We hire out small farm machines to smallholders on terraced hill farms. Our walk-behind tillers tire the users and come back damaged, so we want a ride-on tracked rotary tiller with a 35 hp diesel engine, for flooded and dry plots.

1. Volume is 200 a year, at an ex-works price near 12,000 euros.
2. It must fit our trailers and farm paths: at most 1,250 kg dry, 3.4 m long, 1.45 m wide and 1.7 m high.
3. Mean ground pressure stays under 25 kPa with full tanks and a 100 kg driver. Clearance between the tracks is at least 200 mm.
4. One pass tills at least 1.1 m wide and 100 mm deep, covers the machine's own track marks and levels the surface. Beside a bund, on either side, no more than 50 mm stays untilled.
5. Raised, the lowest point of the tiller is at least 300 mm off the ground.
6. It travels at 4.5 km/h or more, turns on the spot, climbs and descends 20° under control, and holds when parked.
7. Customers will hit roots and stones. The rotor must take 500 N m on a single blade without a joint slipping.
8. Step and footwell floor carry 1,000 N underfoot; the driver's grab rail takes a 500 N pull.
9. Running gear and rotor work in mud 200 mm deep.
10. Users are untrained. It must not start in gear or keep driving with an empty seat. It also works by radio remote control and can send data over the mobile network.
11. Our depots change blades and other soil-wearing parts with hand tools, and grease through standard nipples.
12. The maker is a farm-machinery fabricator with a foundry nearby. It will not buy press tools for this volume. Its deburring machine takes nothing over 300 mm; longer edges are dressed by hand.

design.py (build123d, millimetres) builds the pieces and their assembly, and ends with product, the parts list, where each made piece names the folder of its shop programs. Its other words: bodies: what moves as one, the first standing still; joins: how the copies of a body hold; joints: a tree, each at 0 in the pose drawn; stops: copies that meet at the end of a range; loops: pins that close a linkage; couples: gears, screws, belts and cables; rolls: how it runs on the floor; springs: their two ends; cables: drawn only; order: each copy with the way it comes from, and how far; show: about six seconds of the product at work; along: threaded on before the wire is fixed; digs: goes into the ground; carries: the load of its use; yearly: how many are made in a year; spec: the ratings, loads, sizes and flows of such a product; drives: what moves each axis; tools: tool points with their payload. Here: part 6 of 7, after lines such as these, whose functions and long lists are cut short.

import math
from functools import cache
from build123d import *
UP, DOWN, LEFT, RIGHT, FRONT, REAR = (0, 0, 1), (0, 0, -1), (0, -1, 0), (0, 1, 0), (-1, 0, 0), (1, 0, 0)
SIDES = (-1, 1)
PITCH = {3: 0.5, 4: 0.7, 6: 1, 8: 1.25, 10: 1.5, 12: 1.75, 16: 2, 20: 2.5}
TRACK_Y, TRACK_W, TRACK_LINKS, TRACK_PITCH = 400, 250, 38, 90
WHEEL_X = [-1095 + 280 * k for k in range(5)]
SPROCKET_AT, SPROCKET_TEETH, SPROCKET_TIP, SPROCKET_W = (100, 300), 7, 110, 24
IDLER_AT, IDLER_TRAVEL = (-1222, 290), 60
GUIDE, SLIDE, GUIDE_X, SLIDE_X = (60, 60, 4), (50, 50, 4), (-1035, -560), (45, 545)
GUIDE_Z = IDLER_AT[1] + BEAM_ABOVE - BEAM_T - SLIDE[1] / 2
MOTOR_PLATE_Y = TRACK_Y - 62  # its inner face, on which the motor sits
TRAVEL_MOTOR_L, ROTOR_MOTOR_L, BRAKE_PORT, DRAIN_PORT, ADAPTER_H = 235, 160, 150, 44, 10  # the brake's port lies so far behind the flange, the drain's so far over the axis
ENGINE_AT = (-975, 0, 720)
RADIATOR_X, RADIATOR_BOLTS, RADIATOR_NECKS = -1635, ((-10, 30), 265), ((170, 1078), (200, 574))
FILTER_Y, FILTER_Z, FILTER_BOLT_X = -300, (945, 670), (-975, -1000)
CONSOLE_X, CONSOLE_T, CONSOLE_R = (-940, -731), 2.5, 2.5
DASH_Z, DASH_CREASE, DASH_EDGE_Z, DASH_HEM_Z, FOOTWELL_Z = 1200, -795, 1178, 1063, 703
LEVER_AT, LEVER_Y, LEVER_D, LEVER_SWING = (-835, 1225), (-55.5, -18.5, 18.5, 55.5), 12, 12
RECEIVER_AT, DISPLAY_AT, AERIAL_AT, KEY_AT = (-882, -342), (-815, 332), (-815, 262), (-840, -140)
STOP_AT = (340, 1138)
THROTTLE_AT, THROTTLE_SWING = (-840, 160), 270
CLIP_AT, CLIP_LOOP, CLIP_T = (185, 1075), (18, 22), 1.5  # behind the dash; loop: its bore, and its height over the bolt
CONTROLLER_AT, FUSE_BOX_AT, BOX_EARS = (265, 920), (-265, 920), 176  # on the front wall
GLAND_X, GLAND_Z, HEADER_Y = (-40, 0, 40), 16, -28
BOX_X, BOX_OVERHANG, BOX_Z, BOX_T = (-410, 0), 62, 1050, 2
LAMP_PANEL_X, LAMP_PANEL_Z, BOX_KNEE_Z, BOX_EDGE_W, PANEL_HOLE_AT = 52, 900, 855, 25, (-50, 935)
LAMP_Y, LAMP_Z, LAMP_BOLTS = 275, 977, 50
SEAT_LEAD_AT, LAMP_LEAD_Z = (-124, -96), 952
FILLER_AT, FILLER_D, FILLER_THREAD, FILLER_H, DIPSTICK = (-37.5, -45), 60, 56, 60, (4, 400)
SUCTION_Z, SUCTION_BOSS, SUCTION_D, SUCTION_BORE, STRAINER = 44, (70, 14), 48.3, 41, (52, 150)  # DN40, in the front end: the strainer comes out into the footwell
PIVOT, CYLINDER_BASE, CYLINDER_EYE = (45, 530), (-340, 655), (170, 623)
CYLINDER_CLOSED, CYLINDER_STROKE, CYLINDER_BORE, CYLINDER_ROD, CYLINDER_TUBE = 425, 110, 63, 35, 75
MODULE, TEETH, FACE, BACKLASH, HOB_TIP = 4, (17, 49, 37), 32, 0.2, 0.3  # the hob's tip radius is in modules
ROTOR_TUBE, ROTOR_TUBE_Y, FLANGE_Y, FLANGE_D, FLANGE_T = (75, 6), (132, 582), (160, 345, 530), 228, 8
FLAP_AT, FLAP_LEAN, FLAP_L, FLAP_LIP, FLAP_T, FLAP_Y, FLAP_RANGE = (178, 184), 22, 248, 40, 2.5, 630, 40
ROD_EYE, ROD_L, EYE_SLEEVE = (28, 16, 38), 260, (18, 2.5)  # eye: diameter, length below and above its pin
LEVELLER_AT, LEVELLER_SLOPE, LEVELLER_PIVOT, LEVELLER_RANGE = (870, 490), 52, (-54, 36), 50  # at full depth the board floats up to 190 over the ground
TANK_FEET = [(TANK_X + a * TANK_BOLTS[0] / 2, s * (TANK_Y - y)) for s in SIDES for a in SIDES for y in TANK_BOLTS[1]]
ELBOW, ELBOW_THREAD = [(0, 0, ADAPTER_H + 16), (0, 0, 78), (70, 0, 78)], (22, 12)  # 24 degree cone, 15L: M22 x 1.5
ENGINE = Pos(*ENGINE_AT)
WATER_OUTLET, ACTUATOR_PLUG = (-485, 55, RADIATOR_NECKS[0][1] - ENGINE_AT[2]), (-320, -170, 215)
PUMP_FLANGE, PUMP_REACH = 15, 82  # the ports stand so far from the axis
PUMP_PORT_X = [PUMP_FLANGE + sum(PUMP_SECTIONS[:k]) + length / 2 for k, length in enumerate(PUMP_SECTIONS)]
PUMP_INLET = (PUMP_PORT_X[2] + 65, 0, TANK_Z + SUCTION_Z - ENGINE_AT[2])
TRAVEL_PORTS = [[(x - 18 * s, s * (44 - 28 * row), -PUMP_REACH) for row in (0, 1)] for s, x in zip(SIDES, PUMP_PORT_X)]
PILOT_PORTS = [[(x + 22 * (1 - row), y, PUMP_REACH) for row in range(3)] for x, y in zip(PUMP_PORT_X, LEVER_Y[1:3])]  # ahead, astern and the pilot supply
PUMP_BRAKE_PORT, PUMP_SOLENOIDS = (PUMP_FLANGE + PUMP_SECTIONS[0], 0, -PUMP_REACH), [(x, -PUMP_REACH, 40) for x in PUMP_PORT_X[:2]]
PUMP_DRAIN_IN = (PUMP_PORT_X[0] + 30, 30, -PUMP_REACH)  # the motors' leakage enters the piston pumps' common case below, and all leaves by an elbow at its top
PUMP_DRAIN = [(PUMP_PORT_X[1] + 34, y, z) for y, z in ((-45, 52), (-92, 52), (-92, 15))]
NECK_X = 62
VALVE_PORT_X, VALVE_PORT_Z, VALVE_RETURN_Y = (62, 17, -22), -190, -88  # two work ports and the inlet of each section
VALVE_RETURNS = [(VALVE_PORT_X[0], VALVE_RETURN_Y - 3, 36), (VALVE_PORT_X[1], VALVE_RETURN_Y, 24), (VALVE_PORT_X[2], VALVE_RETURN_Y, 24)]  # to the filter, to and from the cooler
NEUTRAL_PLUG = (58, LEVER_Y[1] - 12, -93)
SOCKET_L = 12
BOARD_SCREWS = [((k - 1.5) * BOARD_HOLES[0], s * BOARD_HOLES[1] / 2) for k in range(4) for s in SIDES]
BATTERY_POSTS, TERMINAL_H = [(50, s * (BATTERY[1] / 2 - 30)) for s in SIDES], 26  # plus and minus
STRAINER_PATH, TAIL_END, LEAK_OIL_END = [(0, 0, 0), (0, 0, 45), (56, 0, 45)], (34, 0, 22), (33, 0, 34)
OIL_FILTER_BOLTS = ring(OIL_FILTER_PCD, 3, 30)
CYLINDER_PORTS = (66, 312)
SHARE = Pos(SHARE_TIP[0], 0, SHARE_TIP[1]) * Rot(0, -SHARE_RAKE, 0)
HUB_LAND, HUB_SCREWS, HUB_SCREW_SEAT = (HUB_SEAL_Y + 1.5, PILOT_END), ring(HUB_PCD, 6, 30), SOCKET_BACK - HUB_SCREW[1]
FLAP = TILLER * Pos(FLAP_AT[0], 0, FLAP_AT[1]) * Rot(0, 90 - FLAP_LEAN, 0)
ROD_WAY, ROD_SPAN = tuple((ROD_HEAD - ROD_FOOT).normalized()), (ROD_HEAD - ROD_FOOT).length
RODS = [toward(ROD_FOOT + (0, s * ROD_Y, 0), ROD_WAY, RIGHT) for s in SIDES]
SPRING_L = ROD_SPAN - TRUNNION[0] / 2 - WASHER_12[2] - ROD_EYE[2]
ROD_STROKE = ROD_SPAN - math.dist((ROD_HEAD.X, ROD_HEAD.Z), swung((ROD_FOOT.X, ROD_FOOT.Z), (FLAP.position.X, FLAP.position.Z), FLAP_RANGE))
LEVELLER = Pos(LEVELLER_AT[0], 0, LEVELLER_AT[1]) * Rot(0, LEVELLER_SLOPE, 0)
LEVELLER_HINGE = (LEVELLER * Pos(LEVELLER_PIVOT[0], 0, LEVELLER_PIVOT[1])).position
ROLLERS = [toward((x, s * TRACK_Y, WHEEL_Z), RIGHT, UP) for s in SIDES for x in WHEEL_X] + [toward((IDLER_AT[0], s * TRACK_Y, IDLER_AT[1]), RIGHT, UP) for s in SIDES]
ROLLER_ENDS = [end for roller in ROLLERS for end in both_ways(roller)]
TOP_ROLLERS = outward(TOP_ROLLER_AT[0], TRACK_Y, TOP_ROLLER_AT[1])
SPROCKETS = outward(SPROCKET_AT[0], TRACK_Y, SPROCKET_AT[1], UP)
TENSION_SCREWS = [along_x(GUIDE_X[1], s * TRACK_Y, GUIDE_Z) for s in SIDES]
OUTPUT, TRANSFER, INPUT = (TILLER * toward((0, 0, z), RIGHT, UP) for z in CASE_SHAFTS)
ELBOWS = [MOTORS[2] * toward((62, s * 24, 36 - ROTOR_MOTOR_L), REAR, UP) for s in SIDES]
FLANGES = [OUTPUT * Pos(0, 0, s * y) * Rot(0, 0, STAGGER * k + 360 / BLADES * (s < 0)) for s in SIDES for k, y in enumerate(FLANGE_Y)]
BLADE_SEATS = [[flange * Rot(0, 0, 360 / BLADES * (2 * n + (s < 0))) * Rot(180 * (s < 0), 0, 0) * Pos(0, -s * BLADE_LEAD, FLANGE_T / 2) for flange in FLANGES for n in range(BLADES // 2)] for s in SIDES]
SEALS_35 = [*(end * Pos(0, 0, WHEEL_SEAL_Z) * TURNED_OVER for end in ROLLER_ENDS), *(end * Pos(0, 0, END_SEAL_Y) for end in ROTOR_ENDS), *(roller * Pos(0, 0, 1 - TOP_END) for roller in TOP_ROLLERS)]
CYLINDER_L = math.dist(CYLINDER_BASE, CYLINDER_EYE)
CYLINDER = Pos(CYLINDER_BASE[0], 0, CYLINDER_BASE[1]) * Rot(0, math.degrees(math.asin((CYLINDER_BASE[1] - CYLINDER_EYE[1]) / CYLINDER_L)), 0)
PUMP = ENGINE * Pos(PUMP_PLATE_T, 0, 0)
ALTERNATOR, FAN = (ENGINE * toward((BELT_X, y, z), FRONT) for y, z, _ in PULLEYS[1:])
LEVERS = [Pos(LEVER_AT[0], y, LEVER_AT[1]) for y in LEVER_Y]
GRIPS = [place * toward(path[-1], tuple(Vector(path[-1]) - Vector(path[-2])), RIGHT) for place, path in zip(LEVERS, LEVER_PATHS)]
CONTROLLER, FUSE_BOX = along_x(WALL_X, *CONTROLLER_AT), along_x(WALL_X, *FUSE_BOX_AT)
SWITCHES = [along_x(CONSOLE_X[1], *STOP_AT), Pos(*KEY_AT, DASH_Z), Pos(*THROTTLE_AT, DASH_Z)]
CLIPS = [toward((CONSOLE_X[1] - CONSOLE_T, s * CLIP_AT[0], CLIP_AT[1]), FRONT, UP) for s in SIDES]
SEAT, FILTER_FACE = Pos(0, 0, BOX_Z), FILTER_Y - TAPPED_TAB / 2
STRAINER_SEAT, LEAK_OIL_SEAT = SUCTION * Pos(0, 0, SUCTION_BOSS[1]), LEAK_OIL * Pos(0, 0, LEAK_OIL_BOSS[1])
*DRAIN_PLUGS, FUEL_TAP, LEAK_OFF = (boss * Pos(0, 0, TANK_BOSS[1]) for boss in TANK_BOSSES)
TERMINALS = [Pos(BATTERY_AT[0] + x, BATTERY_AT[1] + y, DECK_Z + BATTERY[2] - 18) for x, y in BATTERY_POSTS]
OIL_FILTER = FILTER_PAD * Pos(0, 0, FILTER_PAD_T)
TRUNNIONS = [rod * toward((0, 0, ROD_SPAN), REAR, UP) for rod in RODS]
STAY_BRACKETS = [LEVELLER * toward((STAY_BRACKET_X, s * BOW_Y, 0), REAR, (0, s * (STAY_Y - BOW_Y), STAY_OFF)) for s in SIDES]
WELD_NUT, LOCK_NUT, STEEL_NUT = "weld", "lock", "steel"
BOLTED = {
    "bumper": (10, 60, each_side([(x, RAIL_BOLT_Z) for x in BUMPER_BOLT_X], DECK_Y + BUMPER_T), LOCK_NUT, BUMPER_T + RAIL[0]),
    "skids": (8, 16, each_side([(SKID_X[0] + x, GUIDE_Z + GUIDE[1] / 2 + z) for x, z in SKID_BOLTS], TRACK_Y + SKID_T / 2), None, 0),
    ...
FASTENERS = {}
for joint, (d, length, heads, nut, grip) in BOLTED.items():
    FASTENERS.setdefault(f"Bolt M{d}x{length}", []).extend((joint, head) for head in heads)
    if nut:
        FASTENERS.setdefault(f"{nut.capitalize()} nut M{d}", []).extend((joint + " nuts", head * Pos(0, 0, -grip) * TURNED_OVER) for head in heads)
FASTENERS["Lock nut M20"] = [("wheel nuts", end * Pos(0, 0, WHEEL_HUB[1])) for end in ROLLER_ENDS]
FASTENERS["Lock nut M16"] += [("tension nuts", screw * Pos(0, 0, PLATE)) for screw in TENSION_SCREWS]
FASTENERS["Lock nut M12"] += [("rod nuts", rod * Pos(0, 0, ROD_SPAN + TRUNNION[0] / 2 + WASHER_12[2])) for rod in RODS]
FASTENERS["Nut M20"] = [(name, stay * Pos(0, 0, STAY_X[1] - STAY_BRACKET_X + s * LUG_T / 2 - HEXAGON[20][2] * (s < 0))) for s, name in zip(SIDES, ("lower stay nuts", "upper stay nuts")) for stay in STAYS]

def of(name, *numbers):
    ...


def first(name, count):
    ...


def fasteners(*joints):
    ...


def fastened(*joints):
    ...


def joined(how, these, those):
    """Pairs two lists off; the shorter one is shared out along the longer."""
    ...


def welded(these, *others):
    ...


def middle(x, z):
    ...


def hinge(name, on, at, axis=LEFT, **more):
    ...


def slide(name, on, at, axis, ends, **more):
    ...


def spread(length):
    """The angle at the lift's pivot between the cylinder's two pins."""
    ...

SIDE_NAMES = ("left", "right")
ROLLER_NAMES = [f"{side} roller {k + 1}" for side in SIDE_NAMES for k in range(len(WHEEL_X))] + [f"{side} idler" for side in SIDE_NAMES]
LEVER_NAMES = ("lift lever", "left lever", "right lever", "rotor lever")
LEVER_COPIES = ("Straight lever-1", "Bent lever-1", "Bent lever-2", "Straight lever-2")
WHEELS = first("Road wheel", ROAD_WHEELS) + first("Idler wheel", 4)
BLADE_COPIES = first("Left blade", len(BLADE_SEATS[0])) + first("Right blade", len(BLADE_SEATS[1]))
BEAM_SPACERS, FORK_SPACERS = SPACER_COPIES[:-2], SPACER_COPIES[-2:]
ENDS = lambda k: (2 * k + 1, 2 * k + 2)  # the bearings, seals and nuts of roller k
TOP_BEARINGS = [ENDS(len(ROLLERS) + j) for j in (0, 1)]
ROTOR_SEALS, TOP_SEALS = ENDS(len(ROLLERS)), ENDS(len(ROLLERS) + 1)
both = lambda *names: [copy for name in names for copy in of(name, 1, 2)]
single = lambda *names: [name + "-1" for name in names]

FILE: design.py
BODIES = {
    "frame": ["Deck-1"],
    "engine": single("Crankshaft", "Coupling", "Pump shaft") + fasteners("coupling"),
    "fan": ["Fan-1"],
    "alternator": ["Alternator pulley-1"],
    "throttle": ["Throttle knob-1"],
    "cylinder": ["Cylinder barrel-1"],
    "cylinder rod": ["Cylinder rod-1"],
    "lift": single("Pivot tube", "Brace tube", "Front beam", "Rear beam", "Front case lug", "Rear case lug", "Post", "Post cap", "Leveller bar", "Leveller plug", "Share", "Share shank", "Breather", "Bearing cap", "Motor adapter", "Rotor motor")
    + both("Bush", "Tube plug", "O-ring", "Hinge sleeve", "Lift arm", "Tower", "Cheek", "Side plate", "Tiller hood", "Hitch plate", "Hood rib", "Beam pad", "Case half", "Dowel", "Bearing 6308 outer", "Seal 40", "Hose elbow", "End housing")
    + both("Leveller head", "Share lug", "Port adapter", "Bearing 1205 outer", "End cover", "Cover O-ring") + of("Grease nipple", 5, 6)
    + ["Pin boss-4", "Pin-4", *first("Flap hanger", 4), *first("Trunnion lug", 4), *first("Oil plug", 3), *first("Bearing 6307 outer", 4), *of("Seal 35", *ROTOR_SEALS)]
    + fastened("eye pin", "hitch", "side plates", "case", "case lugs", "bearing cap", "adapter", "rotor motor", "share", "flap"),
    "rotor": single("Rotor gear", "Output shaft") + both("Bearing 6308 inner", "Seal 40 sleeve", "Rotor hub", "Rotor tube", "Rotor stub", "Wrap guard", "Bearing 1205 inner") + of("Seal 35 sleeve", *ROTOR_SEALS)
    + both("Hub seal", "Rotor socket") + first("Screw M10x30", 2 * len(HUB_SCREWS)) + of("Circlip", 3, 4) + of("Grease nipple", 3, 4) + first("Blade flange", len(FLANGES)) + BLADE_COPIES + fastened("blades"),
    "transfer gear": single("Transfer gear", "Transfer shaft") + both("Bearing 6307 inner"),
    "pinion": single("Pinion", "Sleeve", "Rotor motor shaft") + of("Bearing 6307 inner", 3, 4),
    "flap": ["Flap-1", *both("Knuckle"), *first("Rod lug", 4), *both("Eye sleeve"), *fastened("rod eyes")],
    "leveller": single("Board link", "Board bar", "Levelling board", "Leveller sleeve") + ["Crush sleeve-9", *first("Board rib", 3)] + both("Bar plug", "Bow", "Leveller hanger", "Stay bracket", "Stay", "Stay lug")
    + fastened("leveller", "stays", "board link") + fasteners("lower stay nuts", "upper stay nuts"),
    **{name: [f"Roller axle-{k + 1}", *WHEELS[2 * k:2 * k + 2], *of("Bearing 6205 inner", *ENDS(k)), *of("Seal 35 sleeve", *ENDS(k)), *of("Lock nut M20", *ENDS(k))] for k, name in enumerate(ROLLER_NAMES)},
    **{name: [f"Lever holder-{k + 1}", LEVER_COPIES[k], f"Thin nut M12-{k + 1}", f"Grip-{k + 1}"] for k, name in enumerate(LEVER_NAMES)},
}

# The cylinder's own ends are the lift's stops; its holding valve keeps any depth between them.
LIFT_STROKE = (CYLINDER_CLOSED - CYLINDER_L, CYLINDER_CLOSED + CYLINDER_STROKE - CYLINDER_L)
LIFT_RANGE = [math.trunc(10 * (spread(CYLINDER_L) - spread(CYLINDER_L + stroke))) / 10 for stroke in LIFT_STROKE[::-1]]
JOINTS = [
    hinge("engine", "frame", ENGINE_AT, REAR),
    hinge("fan", "frame", FAN.position, REAR),
    hinge("alternator", "frame", ALTERNATOR.position, REAR),
    hinge("throttle", "frame", SWITCHES[2].position, DOWN, range=[0, THROTTLE_SWING], holds_by=single("Throttle", "Throttle knob")),
    hinge("lift", "frame", middle(*PIVOT), range=LIFT_RANGE),
    hinge("cylinder", "frame", middle(*CYLINDER_BASE)),
    slide("cylinder rod", "cylinder", middle(*CYLINDER_EYE), Plane(CYLINDER).x_dir, LIFT_STROKE),
    hinge("rotor", "lift", OUTPUT.position),
    hinge("transfer gear", "lift", TRANSFER.position),
    hinge("pinion", "lift", INPUT.position),
    hinge("flap", "lift", FLAP.position, range=[0, FLAP_RANGE], holds_by="load"),
    hinge("leveller", "lift", LEVELLER_HINGE, range=[0, LEVELLER_RANGE], holds_by="load"),
    *(hinge(name, "frame", LEVERS[k].position, range=[-LEVER_SWING, LEVER_SWING], holds_by=["Valve bank-1", f"Lever holder-{k + 1}"]) for k, name in enumerate(LEVER_NAMES)),
]
LOOPS = [{"between": ["cylinder rod", "lift"], "at": middle(*CYLINDER_EYE), "axis": list(LEFT)}]
# The motor turns the pinion, and that the rotor; the train is listed from the rotor back
COUPLES = [{"follows": "transfer gear", "drive": "rotor", "ratio": -TEETH[2] / TEETH[1], "between": ["Transfer gear-1", "Rotor gear-1"]},
           {"follows": "pinion", "drive": "transfer gear", "ratio": -TEETH[1] / TEETH[0], "between": ["Pinion-1", "Transfer gear-1"]},
           *({"follows": name, "drive": "engine", "between": [BODIES[name][0], "Crankshaft-1"], "belt": "Fan belt-1"} for name in ("fan", "alternator"))]
STOPS = [{"joint": "flap", "at": 0, "between": ["Washer M12-3", "Trunnion-1"]}, {"joint": "flap", "at": FLAP_RANGE, "between": ["Rod stop-1", "Washer M12-1"]},
         *({"joint": "leveller", "at": end, "between": ["Bow-1", "Leveller head-1"]} for end in (0, LEVELLER_RANGE))]
SPRINGS = []

# Engine 25.7 kW at 2600 rpm, set by the dial or the remote control. Fan, alternator, charge pump and lift pump take 7 of its 94 N m.
# Travel: each lever sets a variable pump, 0 to 18 cm3, in a closed loop with its 315 cm3 motor: 0 to 140 rpm (5.3 km/h), 770 N m at 180 bar and 900 at 210.
#   The anti-stall valve takes the pumps' stroke back as the engine droops, so both tracks have their rating up to 4 km/h, and 350 N m each at 2 km/h
#   with the rotor at its own. Downhill the loops drive the engine, which holds the machine back; the brakes only park it.
# Rotor: 20 cm3 pump into 80 cm3 motor, 540 rpm, 240 N m at 210 bar, through 17:37; its brake valve holds back at 50 bar, 139 N m at the rotor. Lift: 38.8 kN of pull at its relief of 180 bar, on an arm of 74 mm at least.
# Cooling: the fan takes 0.9 kW at 3100 rpm and moves 1.3 m3/s, which 30 kW warm by 20 K.
DRIVES = [
    {"joint": "engine", "by": ["Engine-1", "Crankshaft-1"], "rated": 94, "peak": 110, "speed": 15600},
    {"joint": "lift", "by": ["Cylinder barrel-1", "Cylinder rod-1"], "rated": 2400, "peak": 2700, "speed": 25, "brake": True},
    {"joint": "rotor", "by": ["Rotor motor-1", "Rotor motor shaft-1"], "rated": 450, "peak": 500, "speed": 1490},
]

for j, (s, side) in enumerate(zip(SIDES, SIDE_NAMES)):
    n, idler, y = j + 1, len(ROLLERS) - 2 + j, s * TRACK_Y
    sprocket, carrier, screw, top, trunnion, rod = (f"{side} {name}" for name in ("sprocket", "idler slide", "tension screw", "top roller", "trunnion", "flap rod"))
    BODIES |= {
        sprocket: [f"{name}-{n}" for name in ("Sprocket", "Travel motor shaft", "End washer")] + [fasteners("sprockets")[j]],
        carrier: [f"{name}-{n}" for name in ("Idler fork", "Fork sole", "Slide tube", "Slide nut")] + [f"Roller housing-{idler + 1}", FORK_SPACERS[j], fasteners("idlers")[j], *of("Bearing 6205 outer", *ENDS(idler)), *of("Seal 35", *ENDS(idler))],
        screw: [f"Tension screw-{n}", fasteners("tension nuts")[j]],
        top: [f"Top roller-{n}", f"Sealing cap-{n}", f"Seal 35-{TOP_SEALS[j]}", *of("Bearing 6205 outer", *TOP_BEARINGS[j])],
        trunnion: [f"Trunnion-{n}", f"Washer M12-{n}"],
        rod: [f"Rod eye-{n}", f"Flap rod-{n}", f"Flap spring-{n}", f"Rod stop-{n}", f"Washer M12-{n + 2}", fasteners("rod nuts")[j]],
    }
    rollers = [*range(j * len(WHEEL_X), n * len(WHEEL_X)), idler]
    JOINTS += [
        hinge(sprocket, "frame", SPROCKETS[j].position),
        # Its nut clamps the screw to the guide's end and is slackened for setting; the thread has 25 mm more to take up a worn track. Neither is moved here
        hinge(screw, "frame", TENSION_SCREWS[j].position, REAR, range=[-360 * IDLER_TRAVEL / PITCH[20], 0], holds_by=[fasteners("tension nuts")[j], f"Guide end-{n}"]),
        slide(carrier, "frame", (GUIDE_X[0], y, GUIDE_Z), REAR, (0, IDLER_TRAVEL)),
        *(hinge(ROLLER_NAMES[k], carrier if k == idler else "frame", ROLLERS[k].position) for k in rollers),
        hinge(top, "frame", TOP_ROLLERS[j].position),
        hinge(trunnion, "lift", TRUNNIONS[j].position),
        slide(rod, trunnion, TRUNNIONS[j].position, ROD_WAY, (0, ROD_STROKE)),
    ]
    LOOPS.append({"between": [rod, "flap"], "at": list(RODS[j].position), "axis": list(LEFT)})
    COUPLES += [{"follows": carrier, "drive": screw, "ratio": -PITCH[20] / 360, "between": [f"Slide nut-{n}", f"Tension screw-{n}"]},
                *({"follows": ROLLER_NAMES[k], "drive": sprocket, "between": [WHEELS[2 * k + 1], f"Sprocket-{n}"], "belt": f"Track-{n}"} for k in rollers),
                {"follows": top, "drive": sprocket, "between": [f"Top roller-{n}", f"Sprocket-{n}"], "belt": f"Track-{n}"}]
    SPRINGS.append({"copy": f"Flap spring-{n}", "from": [rod, list((RODS[j] * Pos(0, 0, ROD_EYE[2])).position)], "to": [trunnion, list((RODS[j] * Pos(0, 0, ROD_EYE[2] + SPRING_L)).position)]})
    DRIVES.append({"joint": sprocket, "by": [f"Travel motor-{n}", f"Travel motor shaft-{n}"], "rated": 770, "peak": 900, "speed": 840, "brake": True})

DECK_NUTS = [joint + " nuts" for joint in ("console", "radiator", "battery", "box front", "box rear")]
WALL_NUTS = ["wall boxes nuts", "dash top nuts"]
CONSOLE_SIDES, TUBS = single("Left console side", "Right console side"), single("Oil tank tub", "Fuel tank tub")
SHELLS, TRIMS = single("Oil tank shell", "Fuel tank shell"), single("Front deck trim", "Rear deck trim")
JOINS = [
    *welded(both("Outer rail", "Inner rail", "End member", "Cylinder lug") + first("Floor post", 4) + fasteners(*DECK_NUTS), ["Deck-1"]),
    *welded(["Step-1"], ["Outer rail-1"]),
    *welded(both("End member") * 2, both("Outer rail"), both("Inner rail")),
    *welded(first("Outrigger", 6), both("Outer rail"), both("Inner rail")),
    *welded(both("Cross tie") * 2, both("Inner rail"), both("Cylinder lug")),
    *welded(both("Sill"), both("Inner rail"), first("Sill tie", 3) * 2, first("Leg", 6), both("Pivot bracket")),
    *welded(both("Hose hoop"), of("Sill tie", 2, 3)),
    *welded(both("Track beam"), first("Leg", 6), first("Guide post", 4)),
    *welded(both("Guide tube"), first("Guide post", 4), both("Guide end"), first("Skid lug", 4)),
    *welded(both("Motor plate"), of("Leg", 3, 6), both("Motor stay")),
    *welded(both("Pivot bracket"), both("Motor stay"), both("Pin boss")),
    *welded(both("Roller post"), of("Leg", 2, 5)),
    *welded(of("Pin boss", 3, 4), ["Cylinder lug-1", "Tower-1"]),
    *welded(first("Crush sleeve", 8), both("Outer rail")),
    *welded(BEAM_SPACERS, both("Track beam")),
    *welded(both("Saddle block"), both("Track beam")),
    *welded(FORK_SPACERS, both("Idler fork")),
    *welded(both("Fork sole"), both("Slide tube"), both("Idler fork")),
    *welded(["Bumper tube-1"], both("Bumper plate")),
    *welded(both("Slide tube"), both("Idler fork"), both("Slide nut")),
    *welded(["Grille-1"], ["Hood-1"], fasteners("hood front nuts")),
    *welded(["Console wall-1"], CONSOLE_SIDES, single("Hood ledge", "Valve bracket"), both("Filter tab"), fasteners(*WALL_NUTS)),
    *welded(both("Dash tab"), CONSOLE_SIDES),
    *welded(["Valve bracket-1"], fasteners("valve nuts")),
    *welded(["Grab rail-1"], both("Rail end")),
    *welded(["Seat rail-1"], first("Seat post", 4)),
    *welded(SHELLS, TUBS, both("Filler neck"), both("Tank boss"), first("Tank foot", 4)),
    *welded([*both("Wing side"), "Leak oil boss-1"], SHELLS[:1]),
    *welded(both("Wing side"), ["Wing end-1"]),
    *welded(["Wing side-1"], ["Wing side-2"]),
    *welded(of("Tank boss", 3, 4), SHELLS[1:]),
    *welded(single("Filter pad", "Baffle", "Suction boss"), TUBS[:1]),
    *welded(["Box top-1"], both("Box side", "Seat bearer"), ["Lamp panel-1"]),
    *welded(both("Box side"), both("Box tab"), both("Box edge"), ["Lamp panel-1"]),
    *welded(both("Lift arm", "Tower"), ["Pivot tube-1"], ["Brace tube-1"]),
    *welded(["Front beam-1"], both("Cheek", "Tiller hood", "Hitch plate", "Share lug"), ["Front case lug-1"]),
    *welded(["Share shank-1"], ["Share-1"]),
    *welded(["Rear beam-1"], both("Cheek", "Tiller hood", "Beam pad"), first("Flap hanger", 4), first("Trunnion lug", 4), single("Rear case lug", "Post")),
    *welded(both("Tiller hood"), both("Cheek"), both("Hitch plate")),
    *welded(both("Hood rib"), both("Tiller hood"), ["Front beam-1"], ["Rear beam-1"]),
    *welded(["Post-1"], single("Post cap", "Leveller bar", "Rear case lug")),
    *welded(["Leveller bar-1"], both("Leveller head")),
    *welded(both("Rotor tube"), both("Rotor socket"), both("Rotor stub"), first("Blade flange", len(FLANGES))),
    *welded(both("Rotor stub"), both("Wrap guard")),
    *welded(["Flap-1"], both("Knuckle"), first("Rod lug", 4)),
    *welded(["Bow-1"], ["Bow-2"], both("Leveller hanger", "Stay bracket")),
    *welded(["Board link-1"], ["Bow-2"]),
    *welded(["Board bar-1"], ["Levelling board-1", "Crush sleeve-9"], both("Stay lug")),
    *welded(first("Board rib", 3), ["Board bar-1"], ["Levelling board-1"]),
    # Bushes and seals are sold a little tighter than they are drawn
    *joined("press", first("Rail plug", 4) + first("Sill plug", 4), both("Outer rail") * 2 + both("Sill") * 2),
    *joined("press", both("Bar plug"), ["Board bar-1"]),
    *joined("press", ["Leveller plug-1"], ["Leveller bar-1"]),
    *joined("press", both("Bush", "Tube plug"), single("Pivot tube", "Brace tube")),
    *joined("press", ["Transfer gear-1"], ["Transfer shaft-1"]),
    *joined("press", both("Dowel"), ["Case half-1"]),
    *joined("press", first("Grip", 4), LEVER_COPIES),
    *joined("press", first("Seal 35", len(ROLLER_ENDS)), first("Roller housing", len(ROLLERS))),
    *joined("press", of("Seal 35", *ROTOR_SEALS, *TOP_SEALS) + both("Seal 40", "Sealing cap", "Hub seal"), both("End housing", "Top roller", "Case half", "Top roller", "Rotor hub")),
    *joined("press", first("Seal 35 sleeve", len(SEALS_35)), WHEELS + both("Rotor stub", "Roller stub")),
    *joined("press", both("Seal 40 sleeve"), ["Output shaft-1"]),
    *joined("press", both("Bearing 6308 inner") + first("Bearing 6307 inner", 4), single("Output shaft", "Transfer shaft", "Pinion")),
    *joined("clamp", ["Intake hose-1"], single("Air cleaner", "Engine") + both("Hose clip")),
    *joined("clamp", single("Plus terminal", "Minus terminal"), ["Battery-1"]),
]


def put(copies, way=None, travel=100, then=(), **more):
    """One step; then lists further moves that take it clear of the machine."""
    step = {"put": [copies] if isinstance(copies, str) else list(copies), **more}
    if then:
        return [{**step, "path": [[round(v, 2) for v in move] for move in (Vector(way) * travel, *then)]}]
    return [{**step, "from": [round(v, 4) for v in way], "travel": travel} if way else step]


def in_turn(names, way, travel=100):
    """Every name is one step."""
    return [step for name in names for step in put(name, way, travel)]


def from_sides(copies, travel=100, inward=False):
    """The first half of the copies comes from the left, the second from the right."""
    half, s = len(copies) // 2, -1 if inward else 1
    return put(copies[:half], (0, -s, 0), travel) + put(copies[half:], (0, s, 0), travel)


def screw_on(*joints, only=slice(None), then=(), clear=2):
    """Steps for the bolts or nuts of these joints, one for each way that they come from."""
    ways = {}
    for joint in joints:
        for copy in fasteners(joint)[only]:
            name, number = copy.rsplit("-", 1)
            travel = int(name.split("x")[1]) + clear if name.startswith("Bolt") else 30
            ways.setdefault((tuple(round(v, 4) + 0 for v in Plane(FASTENERS[name][int(number) - 1][1]).z_dir), travel), []).append(copy)
    return [step for (way, travel), copies in ways.items() for step in put(copies, way, travel, then)]


def bolt_up(*joints, **how):
    return [step for joint in joints for step in screw_on(joint, **how) + (screw_on(joint + " nuts", **how) if BOLTED[joint][3] in (LOCK_NUT, STEEL_NUT) else [])]


def group(name, *steps):
    return [{"group": name, "steps": [step for some in steps for step in some]}]


def bearing(size, number, way):
    return put([f"Bearing {size} inner-{number}", f"Bearing {size} outer-{number}"], way, 120)


def seal(size, number, way):
    return put([f"Seal {size}-{number}", f"Seal {size} sleeve-{number}"], way, 80)


def cartridge(k):
    ends = [(n, way) for n, way in zip(ENDS(k), (LEFT, RIGHT))]
    return group(ROLLER_NAMES[k], put(f"Roller housing-{k + 1}"), put(f"Roller axle-{k + 1}", LEFT, 150),
                 *(bearing(6205, n, way) + seal(35, n, way) + in_turn([WHEELS[n - 1], f"Lock nut M20-{n}"], way, 80) for n, way in ends))


def running_gear(j):
    n, side, out, idler, one = j + 1, SIDE_NAMES[j], (0, SIDES[j], 0), len(ROLLERS) - 2 + j, slice(j, j + 1)
    inward, rollers = (0, -SIDES[j], 0), slice(j * len(WHEEL_X), n * len(WHEEL_X))
    return [
        *cartridge(idler),
        *group(f"{side} slide", put(f"Slide tube-{n}"), put(f"Fork sole-{n}", DOWN), put(f"Idler fork-{n}", UP), put(f"Slide nut-{n}", REAR), put(FORK_SPACERS[j], DOWN), put(f"@{side} idler", DOWN, 200), screw_on("idlers", only=one), put(f"Tension screw-{n}", REAR, 150)),
        *put(f"@{side} slide", FRONT, 800), *screw_on("tension nuts", only=one), *put(f"Grease nipple-{n}", out, 20),
        *group(f"{side} top roller", put(f"Top roller-{n}"), *(bearing(6205, k, way) for k, way in zip(TOP_BEARINGS[j], (inward, out))), seal(35, TOP_SEALS[j], inward), put(f"Roller stub-{n}", inward, 200),
               in_turn([f"Circlip-{n}", f"Sealing cap-{n}"], out, 30)),
        *put(f"@{side} top roller", out), *screw_on("top rollers", only=one),
        *(step for k in range(len(ROLLERS))[rollers] for step in cartridge(k) + put("@" + ROLLER_NAMES[k], DOWN, 150)),
        *screw_on("rollers", only=slice(rollers.start, rollers.stop - 1), then=[Vector(out) * 200], clear=15), *screw_on("rollers", only=slice(rollers.stop - 1, rollers.stop), then=[(-45, 0, 0), (0, 0, 20), Vector(out) * 200]),
        *put([f"Travel motor-{n}", f"Travel motor shaft-{n}"], inward, 80), *screw_on("travel motors", only=slice(4 * j, 4 * n)), *in_turn([f"Sprocket-{n}", f"End washer-{n}"], out), *screw_on("sprockets", only=one),
        *put(f"Track-{n}", in_place="wound"),  # the endless belt is levered on from the side with the idler drawn back
    ]


def tank(j):
    inward = (0, -SIDES[j], 0)
    fittings = [of("Tank boss", 3, 4), single("Fuel tap", "Hose tail")] if j else both("Wing side") + single("Wing end", "Leak oil boss", "Leak oil elbow")
    return group(f"{SIDE_NAMES[j]} tank", put(TUBS[j]), [] if j else put("Baffle-1", inward, 250) + put("Filter pad-1", REAR) + put("Suction boss-1", FRONT), put(SHELLS[j], inward, 250), put(f"Filler neck-{j + 1}", UP),
                 in_turn([[*of("Tank foot", *ENDS(j)), f"Tank boss-{j + 1}"], f"Oil plug-{j + 4}"], DOWN), in_turn(fittings, inward, 300))


def half_rotor(j):
    n, out, inward, flanges = j + 1, (0, SIDES[j], 0), (0, -SIDES[j], 0), range(j * len(FLANGE_Y), (j + 1) * len(FLANGE_Y))
    blades, screws = [], first("Screw M10x30", n * len(HUB_SCREWS))[-len(HUB_SCREWS):]
    for k, (s, seat) in enumerate((s, seat) for s, seats in zip(SIDES, BLADE_SEATS) for seat in seats):
        if seat.position.Y * SIDES[j] > 0:
            away, two = Plane(seat).x_dir, slice(2 * k, 2 * k + 2)
            blades += put(BLADE_COPIES[k], away, 200) + screw_on("blades", only=two, then=[Plane(seat).y_dir * -s * 200]) + screw_on("blades nuts", only=two, then=[away * 200])
    return group(f"{SIDE_NAMES[j]} rotor", put(f"Rotor tube-{n}"), in_turn([f"Blade flange-{k + 1}" for k in flanges], out, 500), put(f"Rotor socket-{n}", inward), in_turn([f"Rotor stub-{n}", f"Wrap guard-{n}"], out),
                 put(f"Grease nipple-{n + 2}", UP, 20), blades, in_turn([f"Rotor hub-{n}", [*screws, f"Hub seal-{n}"]], inward),
                 seal(35, ROTOR_SEALS[j], out), put(f"End housing-{n}", out), bearing(1205, n, out), put(f"Circlip-{n + 2}", out, 30),
                 group(f"{SIDE_NAMES[j]} cover", put(f"End cover-{n}"), put(f"Cover O-ring-{n}", inward, 20), put(f"Grease nipple-{n + 4}", out, 20)), put(f"@{SIDE_NAMES[j]} cover", out, 40))


SLOPE_OFF, SLOPE_DOWN = Plane(LEVELLER).z_dir, Plane(LEVELLER).x_dir
ORDER = [
    # Each weldment is painted before anything is bolted or pressed to it, and hoses and loom go in last; the steps leave both out
    # The frame is welded upside down on its deck, and each half of the rotor between centres in a jig that spaces and clocks its flanges.
    *group("middle tie", put("Sill tie-2"), put("Hose hoop-1", UP)), *group("rear tie", put("Sill tie-3"), put("Hose hoop-2", UP)),
    *put("Deck-1"), *screw_on(*DECK_NUTS),
    *in_turn([both("Outer rail"), both("End member"), both("Inner rail"), first("Outrigger", 6) + both("Cross tie"), both("Sill"), "Sill tie-1", "@middle tie", "@rear tie", first("Leg", 6), both("Track beam"), BEAM_SPACERS + both("Saddle block")], DOWN),
    *from_sides(first("Crush sleeve", 8)),
    *put(both("Cylinder lug") + first("Floor post", 4), UP), *put("Step-1", LEFT),
    *(step for copies in (first("Guide post", 4), both("Guide tube"), both("Guide end"), first("Skid lug", 4)) for step in from_sides(copies)),
    *in_turn([both("Roller post"), both("Pivot bracket"), both("Motor stay")], REAR, 30), *put(both("Motor plate"), REAR), *from_sides(both("Pin boss")), *put("Pin boss-3", LEFT),
    *put(both("Rail plug", "Sill plug"), FRONT, 20), *put(of("Rail plug", 3, 4) + of("Sill plug", 3, 4), REAR, 20), *put(TRIMS, UP, 20),
    *from_sides(both("Track skid")), *bolt_up("skids"),
    *group("bumper", put("Bumper tube-1"), from_sides(both("Bumper plate"))), *put("@bumper", FRONT, 250), *bolt_up("bumper"),
    *put(first("Rubber mount", 4), UP), *screw_on("mounts"), *screw_on("mounts nuts", then=[(0, 0, -60)]),
    *put(single("Cylinder barrel", "Cylinder rod"), UP), *put("Pin-3", LEFT), *bolt_up("base pin"),
    *tank(0), *tank(1), *put(["@left tank"], UP, 200), *put(["@right tank"], UP, 200), *put(first("Washer M10", len(TANK_FEET)), DOWN, 30), *bolt_up("tanks"),

    *running_gear(0), *running_gear(1),

    *group("power pack", put(single("Engine", "Crankshaft", "Fan", "Alternator pulley")), put("Fan belt-1", in_place="wound"), put("Coupling-1", REAR), bolt_up("coupling"), put("Pump plate-1", REAR), bolt_up("pump plate"),
           put(single("Pump", "Pump shaft"), REAR), bolt_up("pump"), from_sides(first("Engine foot", 4)), bolt_up("feet on engine")),
    *put("@power pack", UP, 700), *bolt_up("feet on mounts"), *put("Radiator-1", FRONT, 25, [(0, 0, 700)]), *bolt_up("radiator"),
    *put("Battery-1", UP), *put(both("Battery clamp"), UP), *bolt_up("battery"), *put(single("Plus terminal", "Minus terminal"), UP, 30),

    *group("valve bracket", put("Valve bracket-1"), screw_on("valve nuts")),
    *group("console", put("Console wall-1"), screw_on(*WALL_NUTS), from_sides(CONSOLE_SIDES), put(both("Filter tab") + ["Hood ledge-1"], FRONT), put(both("Dash tab") + ["@valve bracket"], REAR), put(both("Wall trim"), REAR, 20)),
    *put("@console", UP, 700), *bolt_up("console"),
    *group("controller", put("Controller box-1"), in_turn(["Controller board-1", first("Screw M3x6", len(BOARD_SCREWS)), "Controller lid-1", first("Screw M4x10", 4)], REAR, 60)),
    *put("@controller", REAR), *put("Fuse box-1", REAR), *bolt_up("wall boxes", then=[(200, 0, 400)]),
    *put(["Valve bank-1", *first("Lever holder", 4)], REAR, 200), *bolt_up("valve"),
    *group("grab rail", put("Grab rail-1"), put(both("Rail end"), DOWN)),
    *group("dash", put("Dash-1"), put(["@grab rail"], UP), put(single("Receiver", "Aerial", "Key switch"), UP), put(single("Display", "Display hood"), UP), put(single("Throttle", "Throttle knob"), UP), put("Stop button-1", REAR),
           put(["Switch nut-1", *both("Cable clip")], FRONT, 60), put(of("Switch nut", 2, 3) + both("Backing washer"), DOWN), bolt_up("dash fittings", "grab rail", "clips")),
    *put("@dash", UP, 200), *bolt_up("dash top", "dash rear"),
    *(step for k in (1, 2, 0, 3) for step in group(LEVER_NAMES[k], put(LEVER_COPIES[k]), put(f"Thin nut M12-{k + 1}", DOWN, 30)) + put("@" + LEVER_NAMES[k], UP, 30)),
    *(step for k, grip in enumerate(GRIPS) for step in put(f"Grip-{k + 1}", Plane(grip).z_dir, 50)),

    *group("seat rail", put("Seat rail-1"), put(first("Seat post", 4), DOWN)),
    *group("seat box", put("Box top-1"), put(both("Seat bearer") + ["Lamp panel-1"], DOWN), from_sides(both("Box side")), put(both("Box tab"), DOWN), put(both("Box edge"), REAR), put("@seat rail", UP), put("Grommet-1", UP, 20), put(both("Box trim"), FRONT, 20),
           put(single("Seat frame", "Seat cushion", "Back cushion", "Lap belt"), UP, 300), bolt_up("seat"), *(put([f"Lamp-{n}", f"Lamp lens-{n}"], REAR) for n in (1, 2)), bolt_up("lamps", then=[(0, 0, -500)], clear=24)),
    *put("@seat box", UP, 600), *bolt_up("box front", "box rear"), *put("Strainer-1", FRONT, STRAINER[1] + 10, [(0, 0, 300)]), *put("Floor-1", UP, 140, [(0, -900, 0)]), *bolt_up("floor"),
    *put(single("Oil filter", "Oil filter cap"), REAR, 200),
    *(step for k, (y, z) in enumerate(OIL_FILTER_BOLTS) for step in screw_on("oil filter", only=slice(k, k + 1), then=[(0, y / 3, z / 3), (200, 0, 0)])),
    *(step for j, s in enumerate(SIDES) for step in put(f"Filler cap-{j + 1}", UP, 45, [(0, -s * 15, 0), (0, 0, DIPSTICK[1])])),

    *group("hood", put("Hood-1"), put("Grille-1", FRONT), screw_on("hood front nuts")), *put("@hood", UP, 60, [(-20, 0, 0), (0, 0, 700)]), *bolt_up("hood front", "hood rear"),
    *group("intake", put("Intake hose-1"), put("Hose clip-1", FRONT, 30), put("Hose clip-2", RIGHT, 30)), *put("@intake", LEFT),
    *put("Air stand-1", LEFT), *bolt_up("air stand"), *put("Air cleaner-1", FRONT, 40, [(0, -200, 0)]), *bolt_up("air cleaner"),
    *put("Silencer-1", RIGHT), *bolt_up("silencer", then=[(0, 200, -150)]), *put(single("Fuel filter", "Water separator"), LEFT), *bolt_up("fuel filters"),

    *group("lift frame", put("Pivot tube-1"), from_sides(both("Tower"), 250), from_sides(both("Lift arm")), put("Brace tube-1", LEFT, 350), put("Pin boss-4", LEFT, 60), from_sides(both("Bush"), 40), from_sides(both("Tube plug"), 20)),
    *put("@lift frame", REAR, 300), *from_sides(both("Pin")), *bolt_up("pivot pins"), *put("Pin-4", LEFT), *bolt_up("eye pin"),

    # The bearings are pressed onto their shafts by the inner rings, and the outer rings slide into the case. The pinion's left one is driven on in the case, against a dolly on the pinion's other end
    *group("output", put("Output shaft-1"), put("Rotor gear-1", LEFT, 150), bearing(6308, 1, LEFT), bearing(6308, 2, RIGHT)),
    *group("transfer", put("Transfer gear-1"), put("Transfer shaft-1", LEFT), bearing(6307, 1, LEFT), bearing(6307, 2, RIGHT)),
    *group("input", put("Pinion-1"), bearing(6307, 4, RIGHT)),
    *half_rotor(0), *half_rotor(1),
    # The joints of the case and the hubs are closed with flange sealant, and the side plates are tightened once the rotor runs free
    *group("cap", put("Bearing cap-1"), put("O-ring-2", LEFT, 20)), *group("adapter", put("Motor adapter-1"), put("O-ring-1", RIGHT, 20)),
    *group("gear case", put("Case half-1"), in_turn([both("Dowel"), "@output", "@transfer", "Case half-2"], RIGHT, 200), bolt_up("case"), seal(40, 1, LEFT), seal(40, 2, RIGHT),
           put(of("Oil plug", 1, 2), LEFT, 30), put("Oil plug-3", RIGHT, 30), from_sides(["@left rotor", "@right rotor"])),
    *group("motor", put(single("Rotor motor", "Rotor motor shaft")), in_turn([both("Port adapter"), both("Hose elbow")], UP)),
    *group("share", put("Share shank-1"), put("Share-1", DOWN)),
    *group("flap", put("Flap-1"), put(both("Knuckle"), UP), put(first("Rod lug", 4), REAR), from_sides(both("Hinge sleeve"), 70)),
    *group("board", put("Board bar-1"), put("Crush sleeve-9", SLOPE_OFF), put("Levelling board-1", -SLOPE_OFF), put(first("Board rib", 3), SLOPE_OFF), put(both("Stay lug"), -SLOPE_DOWN), from_sides(both("Bar plug"), 20)),
    *group("leveller", put("Bow-1"), put("Bow-2", SLOPE_DOWN), put(both("Leveller hanger"), (LEVELLER_HINGE - LEVELLER.position).normalized()),
           *(put(f"Stay bracket-{j + 1}", Plane(bracket).x_dir) for j, bracket in enumerate(STAY_BRACKETS)),
           put("Board link-1", SLOPE_OFF)),
    *group("tiller", put("Rear beam-1"), in_turn([both("Hood rib"), "Front beam-1"], FRONT), from_sides(both("Tiller hood"), 700), from_sides(both("Cheek")), put(both("Hitch plate") + single("Front case lug", "Post"), UP), put("Rear case lug-1", FRONT, 20),
           put(first("Flap hanger", 4) + both("Share lug"), DOWN), put(both("Beam pad") + first("Trunnion lug", 4) + ["Leveller bar-1"], REAR), put("Post cap-1", UP), from_sides(both("Leveller head")), put("Leveller plug-1", REAR),
           put("@gear case", DOWN, 500), bolt_up("case lugs", then=[(0, 0, 200)]), from_sides(both("Side plate")), bolt_up("side plates"),
           put("@input", RIGHT, 200), bearing(6307, 3, LEFT), put("@cap", RIGHT), bolt_up("bearing cap"), put("Breather-1", RIGHT, 50, [(0, 0, 200)]),
           put("@share", -Plane(SHARE).x_dir, 300), bolt_up("share", then=[(-200, 0, 0)]), in_turn(["Sleeve-1", "@adapter"], LEFT, 120),
           *(screw_on("adapter", only=slice(k, k + 1), then=[(x * 60, 0, 0), (0, 0, 200)]) for k, x in enumerate((0, -1, -1, 1))), put("@motor", LEFT),
           *(screw_on("rotor motor", only=slice(k, k + 1), then=[(x * 100, 0, 200)]) for k, x in enumerate((1, 1, -1, -1))), from_sides(both("Trunnion"), 60),
           *(group(f"{side} rod", put(f"Rod eye-{j + 1}"), put(f"Eye sleeve-{j + 1}", LEFT), in_turn([f"Flap rod-{j + 1}", f"Rod stop-{j + 1}", f"Flap spring-{j + 1}", f"Washer M12-{j + 1}"], ROD_WAY, ROD_L)) for j, side in enumerate(SIDE_NAMES)),
           in_turn(["@left rod", "@right rod"], -Vector(ROD_WAY), 120), put("@flap", Plane(FLAP).x_dir), bolt_up("flap", "rod eyes"), put(of("Washer M12", 3, 4), ROD_WAY, 60), screw_on("rod nuts"),
           put("Leveller sleeve-1", LEFT, 70), put("@leveller", SLOPE_DOWN), bolt_up("leveller"),
           *(group(f"{side} stay", put(f"Stay-{j + 1}"), put(fasteners("lower stay nuts")[j], -SLOPE_DOWN)) for j, side in enumerate(SIDE_NAMES)),
           in_turn(["@left stay", "@right stay"], SLOPE_DOWN), put(fasteners("upper stay nuts"), -SLOPE_DOWN, 60), put("@board", SLOPE_DOWN), bolt_up("board link", "stays")),
    *put("@tiller", REAR, 400), *bolt_up("hitch"),
]


def line(d, finish, *corners):
    """A hose or lead along straight runs with round corners; each is (x, y, z) on the frame, or (body, x, y, z)."""
    bodies, points = [c[0] if len(c) > 3 else "frame" for c in corners], [Vector(*c[-3:]) for c in corners]
    ways = [(b - a).normalized() for a, b in zip(points, points[1:])]
    through = [(bodies[0], points[0], ways[0])]
    for body, point, a, b in zip(bodies[1:], points[1:], ways, ways[1:]):
        reach = HOSE_BEND * d * math.tan(math.radians(a.get_angle(b)) / 2)
        through += [(body, point - a * reach, a), (body, point + b * reach, b)] if reach > 1 else [(body, point, b)]
    through.append((bodies[-1], points[-1], ways[-1]))
    return {"d": d, "finish": finish, "through": [[body, [round(v, 1) for v in point], [round(v, 3) for v in way]] for body, point, way in through]}


HOSE_BEND, HOSE, BLUE, PLUS = 3.4, "black rubber", "#2f62e0 plastic", "red plastic"  # bends in diameters
spot = lambda frame, *point: tuple((frame * Pos(*point)).position)
LANE_Z, LOOM_X, LOOM_Z = 455, -926, 566  # runs under the deck, and along the foot of the console's wall
PORT_Z, SUCTION_END = LEVER_AT[1] + VALVE_PORT_Z, spot(STRAINER_SEAT, *STRAINER_PATH[2])
FEED_END, LEAK_END = spot(FUEL_TAP, *TAIL_END), spot(LEAK_OFF, *TAIL_END)
GLANDS = [(CONTROLLER * Pos(x, HEADER_Y - 4, GLAND_Z)).position for x in GLAND_X]
NEUTRAL_SWITCH = Pos(LEVER_AT[0], 0, LEVER_AT[1]) * Pos(*NEUTRAL_PLUG)
FUSE_LOW, FUSE_HIGH = FUSE_BOX_AT[1] - 50, FUSE_BOX_AT[1] + 50
SEPARATOR_X, SEPARATOR_Y = FILTER_BOLT_X[1] - 40, FILTER_FACE - 32
LOOP_X, _, LOOP_Z = spot(CLIPS[0], CLIP_LOOP[1], 0, CLIP_LOOP[0] / 2 + CLIP_T)
OIL_CORE_X, (UPPER_NECK, LOWER_NECK) = RADIATOR_X - 50, ((RADIATOR_X + NECK_X, y, z) for y, z in RADIATOR_NECKS)
BRAKE_TEE, BRAKE_Y = (25, 0, 400), MOTOR_PLATE_Y - BRAKE_PORT
DRAIN_TEE, DRAIN_LANE_Z, DRAIN_END = (SPROCKET_AT[0], PUMP_DRAIN_IN[1], SPROCKET_AT[1] + DRAIN_PORT), LANE_Z - 11, spot(LEAK_OIL_SEAT, *LEAK_OIL_END)
from_valve = lambda row, y, drop=50: [(LEVER_AT[0] + VALVE_PORT_X[row], y, PORT_Z - z) for z in (0, drop)]
from_return = lambda k, drop: [(LEVER_AT[0] + VALVE_RETURNS[k][0], VALVE_RETURNS[k][1], PORT_Z - z) for z in (0, drop)]
from_pump = lambda port, way, reach: [spot(PUMP, *(Vector(port) + Vector(way) * length)) for length in (0, reach)]
from_terminal = lambda k, x, rise: [spot(TERMINALS[k], x, 0, TERMINAL_H + z) for z in (0, rise)]
under_deck = lambda x, y, lane, top=880: [(x, y, top), (x, y, LANE_Z), (-620, lane, LANE_Z)]
from_fuses = lambda x, y, z=FUSE_LOW, reach=-45: [(x, y, z), (x, y, z + reach)]


def travel_hose(j, row):
    x, y, z = SPROCKET_AT[0] + 24 * SIDES[row], SIDES[j] * (MOTOR_PLATE_Y + 36 - TRAVEL_MOTOR_L), SPROCKET_AT[1] + 62
    port = spot(PUMP, *TRAVEL_PORTS[j][row])
    return line(20, HOSE, port, (*port[:2], LANE_Z), (-15 + 45 * row, port[1], LANE_Z), (x, y, 435), (x, y, z))


def pilot_hose(j, row):
    return line(10, HOSE, *from_valve(row, LEVER_Y[j + 1]), *from_pump(PILOT_PORTS[j][row], UP, 40)[::-1])


def rotor_hose(row):
    """Between the hoop under the deck and the motor it lies loose, and the arch over the deck pays out for the lift."""
    lane, (x, y, z) = (72, 100)[row], spot(ELBOWS[row], 80, 0, ELBOW[2][2])
    return line(22, HOSE, *from_valve(row, LEVER_Y[3], 30), *under_deck((-835, -873)[row], (79, 102)[row], lane, 920), (-150, lane, LANE_Z), (-150, lane, 660), (-60, lane, 672),
                ("lift", 250, lane, 605), ("lift", x - 150, lane, z), ("lift", x, lane, z), ("lift", x, y, z))


def lift_hose(row):
    lane, x, top = (-68, -82)[row], (-112, -170)[row], (790, 752)[row]
    return line(12, HOSE, *from_valve(row, LEVER_Y[0], 90), *under_deck((-832, -850)[row], lane, lane, 830), (x, lane, LANE_Z), (x, lane, 640), (x, lane, top),
                *(("cylinder", *spot(CYLINDER, CYLINDER_PORTS[1 - row], 0, z)) for z in ((150, 100)[row], 48)))


def rear_lead(k, *corners):
    """The leads to the rear run side by side under the deck."""
    lane, x = -92 - 6 * k, -858 - 5 * k
    return line(6, HOSE, *from_fuses(-895 - 7 * k, -205, reach=-25), (x, lane, 810 - 8 * k), (x, lane, LANE_Z), *((c[0], lane, c[2]) if c[1] is None else c for c in corners))


def engine_lead(k, d, finish, *corners):
    """It crosses under the pump beside the starter's cable, and leaves the console by the right way in its wall."""
    x, low, y, high = -898, 590 - 8 * k, 184 + 9 * k, 815 + 9 * k
    return line(d, finish, *from_fuses(x, -309 - 8 * k, reach=low - FUSE_LOW), (x, y, low), (x, y, high), (-980, y, high), (-1075, 245, corners[0][2]), *((c[0], 245, c[2]) if c[1] is None else c for c in corners))


def battery_lead(k, d, finish):
    """It runs up the console's side and crosses behind the dash, in the clips."""
    y, z = (235, 260)[k], LOOP_Z + (-4, 4.5)[k]
    return line(d, finish, *from_terminal(k, 10, 60), (LOOP_X, y, 900), (LOOP_X, y, z), (LOOP_X, -y - 30, z), *from_fuses(-895, -y - 30, FUSE_HIGH, z - FUSE_HIGH - 50)[::-1])

# Supply: one 12 V rail from the 60 Ah battery (250 A fuse on its post), through the isolator and fuses in the fuse box, which is also the loom's junction.
#   Starter and alternator return through the engine's earth cable; all other leads carry their own return.
#   Alternator 40 A: its own 10 mm2 cable and 60 A fuse to the rail, and an exciter lead from the key's relay. It leaves 25 A to charge the battery.
#   Starter 200 A: 35 mm2, live from the isolator. Its solenoid (25 A, 4 mm2) is switched by the start relay.
#   Lamps 2 x 1.5 A, governor actuator 4 A and controller 8 A (fuse 10 A): relay on the key switch.
#   First gland: supply, and the stop button's loop. Its contacts break the feed of the solenoids and the start relay, so the engine stops, the travel pumps go to neutral,
#   the rotor's pump unloads and the brakes close. The seat switch does the same to the pumps unless the remote control has taken over.
#   Second gland: five low-side switches, 2 A each, for the travel pumps' cut-offs, the rotor's unloading valve, the fuel solenoid, and the start relay, whose coil is in series with the key's start contact.
#   Third gland: both Hall pickups, the cylinder's sensor, the seat switch, the engine's alarm senders and the levers' neutral switches; CAN to valve, throttle dial, governor, receiver and display.
#   A TVS array at the board's plug clamps both bus lines.
#   Interlock: the start relay is freed only while the neutral switches are closed. After a start, a stall, a stop, an empty seat or a lost radio link the pumps stay cut off
#   until all three levers have been in neutral; a broken lead counts as out of neutral.
# The rotor's oil comes back through the cooler; it and the lift's then pass the return filter (DN25, 2.5 m/s).
# The charge pump's 15.6 l/min come back by the case drain (DN16, 1.3 m/s, under 0.5 bar), with the motors' leakage and the loops' 5 kW of loss, which warm them by 12 K.
# They mix with the return behind the baffle, and the rotor's pump, which runs all the time, sends 52 l/min of the tank's oil through cooler and filter.
CABLES = [
    line(58, HOSE, SUCTION_END, (SUCTION_END[0], 0, SUCTION_END[2]), spot(PUMP, *PUMP_INLET)),
    line(24, HOSE, *from_pump(PUMP_DRAIN[2], DOWN, 90), (-385, PUMP_DRAIN[2][1], 645), (-290, *DRAIN_END[1:]), DRAIN_END),  # case drain
    *(line(10, HOSE, (DRAIN_TEE[0], s * (MOTOR_PLATE_Y - TRAVEL_MOTOR_L), DRAIN_TEE[2]), DRAIN_TEE) for s in SIDES),
    line(10, HOSE, DRAIN_TEE, (5, *DRAIN_TEE[1:]), (-25, DRAIN_TEE[1], DRAIN_LANE_Z), *from_pump(PUMP_DRAIN_IN, DOWN, ENGINE_AT[2] - PUMP_REACH - DRAIN_LANE_Z)[::-1]),
    line(20, HOSE, *from_pump((PUMP_PORT_X[2], 0, PUMP_REACH), UP, 45), (-765, 48, 875), *from_valve(2, LEVER_Y[3], 145)[::-1]),
    line(12, HOSE, *from_pump((PUMP_PORT_X[3], 0, PUMP_REACH), UP, 40), (-735, -40, 850), (-815, -40, 850), *from_valve(2, LEVER_Y[0], 150)[::-1]),
    *(pilot_hose(j, row) for j in (0, 1) for row in range(3)),
    *(hose for row in (0, 1) for hose in (travel_hose(0, row), travel_hose(1, row), rotor_hose(row), lift_hose(row))),
    line(10, HOSE, *from_pump(PUMP_BRAKE_PORT, DOWN, ENGINE_AT[2] - PUMP_REACH - LANE_Z), (-20, 0, LANE_Z), BRAKE_TEE),
    *(line(10, HOSE, BRAKE_TEE, (BRAKE_TEE[0], s * BRAKE_Y, BRAKE_TEE[2]), *((SPROCKET_AT[0], s * BRAKE_Y, z) for z in (BRAKE_TEE[2], SPROCKET_AT[1] + 62))) for s in SIDES),
    line(36, HOSE, *from_return(0, 50), (-795, -142, 850), (-795, -142, 642), (-400, -135, 642), (-300, -136, 655), (-155, -137, 660), spot(OIL_FILTER, 187, -138, 38), spot(OIL_FILTER, 59, -42, 38)),
    line(22, "#4a4542 rubber", *from_return(1, 40), (-825, -215, 870), (-825, -215, 618), (-1000, -215, 618), (-1120, -310, 612), (-1215, -318, 612), (-1310, -315, 700), (-1420, -270, 770), (OIL_CORE_X, -280, 770),
         (OIL_CORE_X, -200, 770)),
    line(22, HOSE, (OIL_CORE_X, -200, 900), (OIL_CORE_X, -280, 900), (-1480, -272, 900), (-1330, -255, 720), (-1200, -262, 670), (-1030, -238, 645), (-855, -238, 645), (-855, -238, 860), *from_return(2, 60)[::-1]),
    line(32, HOSE, UPPER_NECK, (spot(ENGINE, *WATER_OUTLET)[0], *UPPER_NECK[1:]), spot(ENGINE, *WATER_OUTLET)),
    line(32, HOSE, LOWER_NECK, (-1440, *LOWER_NECK[1:]), (-1440, LOWER_NECK[1], 690)),
    line(10, BLUE, FEED_END, (-480, *FEED_END[1:]), (-560, 95, 546), (-698, 95, 546), (-698, -184, 546), (-790, -184, 690), (-975, -188, 690), (-1040, -280, 715), (-1125, -265, 700),
         (-1125, SEPARATOR_Y, FILTER_Z[1] - 4), (-1079, SEPARATOR_Y, FILTER_Z[1] - 4)),
    line(10, HOSE, (-1400, -205, 800), (-1400, -245, 800), (-1300, -225, 680), (-975, -188, 660), (-800, -184, 660), (-714, -168, 546), (-714, 112, 546), (-560, 112, 546), (-480, 135, 625), (*LEAK_END[:2], 625), LEAK_END),  # leak-off
    line(10, BLUE, (SEPARATOR_X, SEPARATOR_Y, FILTER_Z[1] + 30), (SEPARATOR_X, SEPARATOR_Y, 740), (-1135, -330, 860), (-1135, SEPARATOR_Y, FILTER_Z[0] - 4), (-1080, SEPARATOR_Y, FILTER_Z[0] - 4)),
    line(8, BLUE, (SEPARATOR_X, SEPARATOR_Y, FILTER_Z[0] + 30), (SEPARATOR_X, SEPARATOR_Y, 1010), (SEPARATOR_X, -250, 990), (-1100, -200, 900), (-1200, -175, 860), (-1275, -175, 860)),

    battery_lead(0, 9, PLUS), battery_lead(1, 7, HOSE),
    line(9, HOSE, *from_terminal(1, -12, 45), (-900, 245, 770), (-1030, 245, 720), (-1030, 178, 720)),
    line(9, PLUS, *from_fuses(-910, -325, reach=600 - FUSE_LOW), (-910, 195, 600), (-910, 195, 795), (-1000, 230, 795), (-1120, 270, 795), (-1120, 220, 795)),
    engine_lead(0, 5, HOSE, (-1125, None, 845), (-1125, 214, 845)),  # the starter's solenoid
    engine_lead(1, 7, PLUS, (-1250, None, 885), (-1290, 215, 870), (-1335, 215, 870)),  # the alternator's output
    engine_lead(2, 4, HOSE, (-1250, None, 900), (-1290, 215, 900), (-1335, 215, 900)),  # its exciter
    line(6, HOSE, *from_fuses(-900, -240, reach=730 - FUSE_LOW), (-1000, -235, 730), (-1100, -240, 850), (-1200, -190, 935), (-1250, *spot(ENGINE, *ACTUATOR_PLUG)[1:]), spot(ENGINE, *ACTUATOR_PLUG)),
    line(8, HOSE, *from_fuses(-900, -220, reach=720 - FUSE_LOW), (-1010, -215, 720), (-1110, -215, 810), (-1230, -180, 820), (-1275, -180, 820)),
    *(line(8, HOSE, tuple(gland), (gland.X, gland.Y, 760), (LOOM_X, gland.Y, z), *from_fuses(LOOM_X, y, reach=z - FUSE_LOW)[::-1]) for gland, y, z in zip(GLANDS, (-280, -295, -310), (LOOM_Z + 20, LOOM_Z + 10, LOOM_Z))),
    line(6, HOSE, *from_pump(PUMP_SOLENOIDS[0], LEFT, 30), (-912, -150, 770), *from_fuses(-915, -225, reach=-90)[::-1]),
    line(6, HOSE, *from_pump(PUMP_SOLENOIDS[1], LEFT, 32), (-840, -134, 745), (-905, -138, 735), *from_fuses(-926, -235, reach=-110)[::-1]),
    line(8, HOSE, *from_fuses(-895, -205, FUSE_HIGH, 135), (-825, -200, 1105), (-825, -150, 1105)),
    line(5, HOSE, *from_fuses(-893, -252, FUSE_HIGH, LEVER_AT[1] + NEUTRAL_PLUG[2] - FUSE_HIGH), spot(NEUTRAL_SWITCH, 0, -150, 0), spot(NEUTRAL_SWITCH, 0, 0, 0)),
    line(6, HOSE, *from_fuses(-915, -215, FUSE_HIGH, 200), (-915, 200, 1170), (-830, STOP_AT[0], STOP_AT[1]), (CONSOLE_X[1] - 47, *STOP_AT)),
    line(6, HOSE, *from_fuses(-900, -240, FUSE_HIGH, 150), (KEY_AT[0], -200, 1165), (KEY_AT[0], KEY_AT[1] - 10.5, 1165)),
    line(6, HOSE, *from_fuses(-925, -225, FUSE_HIGH, 188), (-925, 110, 1158), (-870, 110, 1165), (THROTTLE_AT[0], 110, 1165), (THROTTLE_AT[0], THROTTLE_AT[1] - 10.5, 1165)),
    line(6, HOSE, *from_fuses(-900, -320, FUSE_HIGH, 45), (*RECEIVER_AT, 1150), (*RECEIVER_AT, DASH_Z - SOCKET_L)),
    line(6, HOSE, *from_fuses(-905, -225, FUSE_HIGH, 208), (-905, 200, 1178), (-870, 230, 1160), (*DISPLAY_AT, 1160), (*DISPLAY_AT, DASH_Z - SOCKET_L)),
    line(3, HOSE, (AERIAL_AT[0], AERIAL_AT[1] + 10, DASH_Z + 10), (AERIAL_AT[0], DISPLAY_AT[1] - 38, DASH_Z + 10)),
    *(rear_lead(k, (x, None, LANE_Z), (x, None, z), (10, s * 105, z), (10, s * LAMP_Y, LAMP_LEAD_Z), (LAMP_PANEL_X - SOCKET_L, s * LAMP_Y, LAMP_LEAD_Z)) for k, (s, x, z) in enumerate(((1, -112, 935), (-1, -112, LAMP_LEAD_Z)))),
    rear_lead(2, (-150, None, LANE_Z), (-150, None, 690), (*SEAT_LEAD_AT, 760), (*SEAT_LEAD_AT, BOX_Z + 40)),
    rear_lead(3, (-165, None, LANE_Z), (-165, None, 640), (-165, None, 725), *(("cylinder", *spot(CYLINDER, 135, y, 55)) for y in (-60, -22))),
    *(rear_lead(4 + j, (-25 - 10 * j, None, LANE_Z), (-10 - 10 * j, None, 375 - 10 * j), (SPROCKET_AT[0] - 60, s * 50, SPROCKET_AT[1] + 10), (SPROCKET_AT[0], s * 50, SPROCKET_AT[1]),
                (SPROCKET_AT[0], s * (MOTOR_PLATE_Y - TRAVEL_MOTOR_L), SPROCKET_AT[1])) for j, s in enumerate(SIDES)),
]
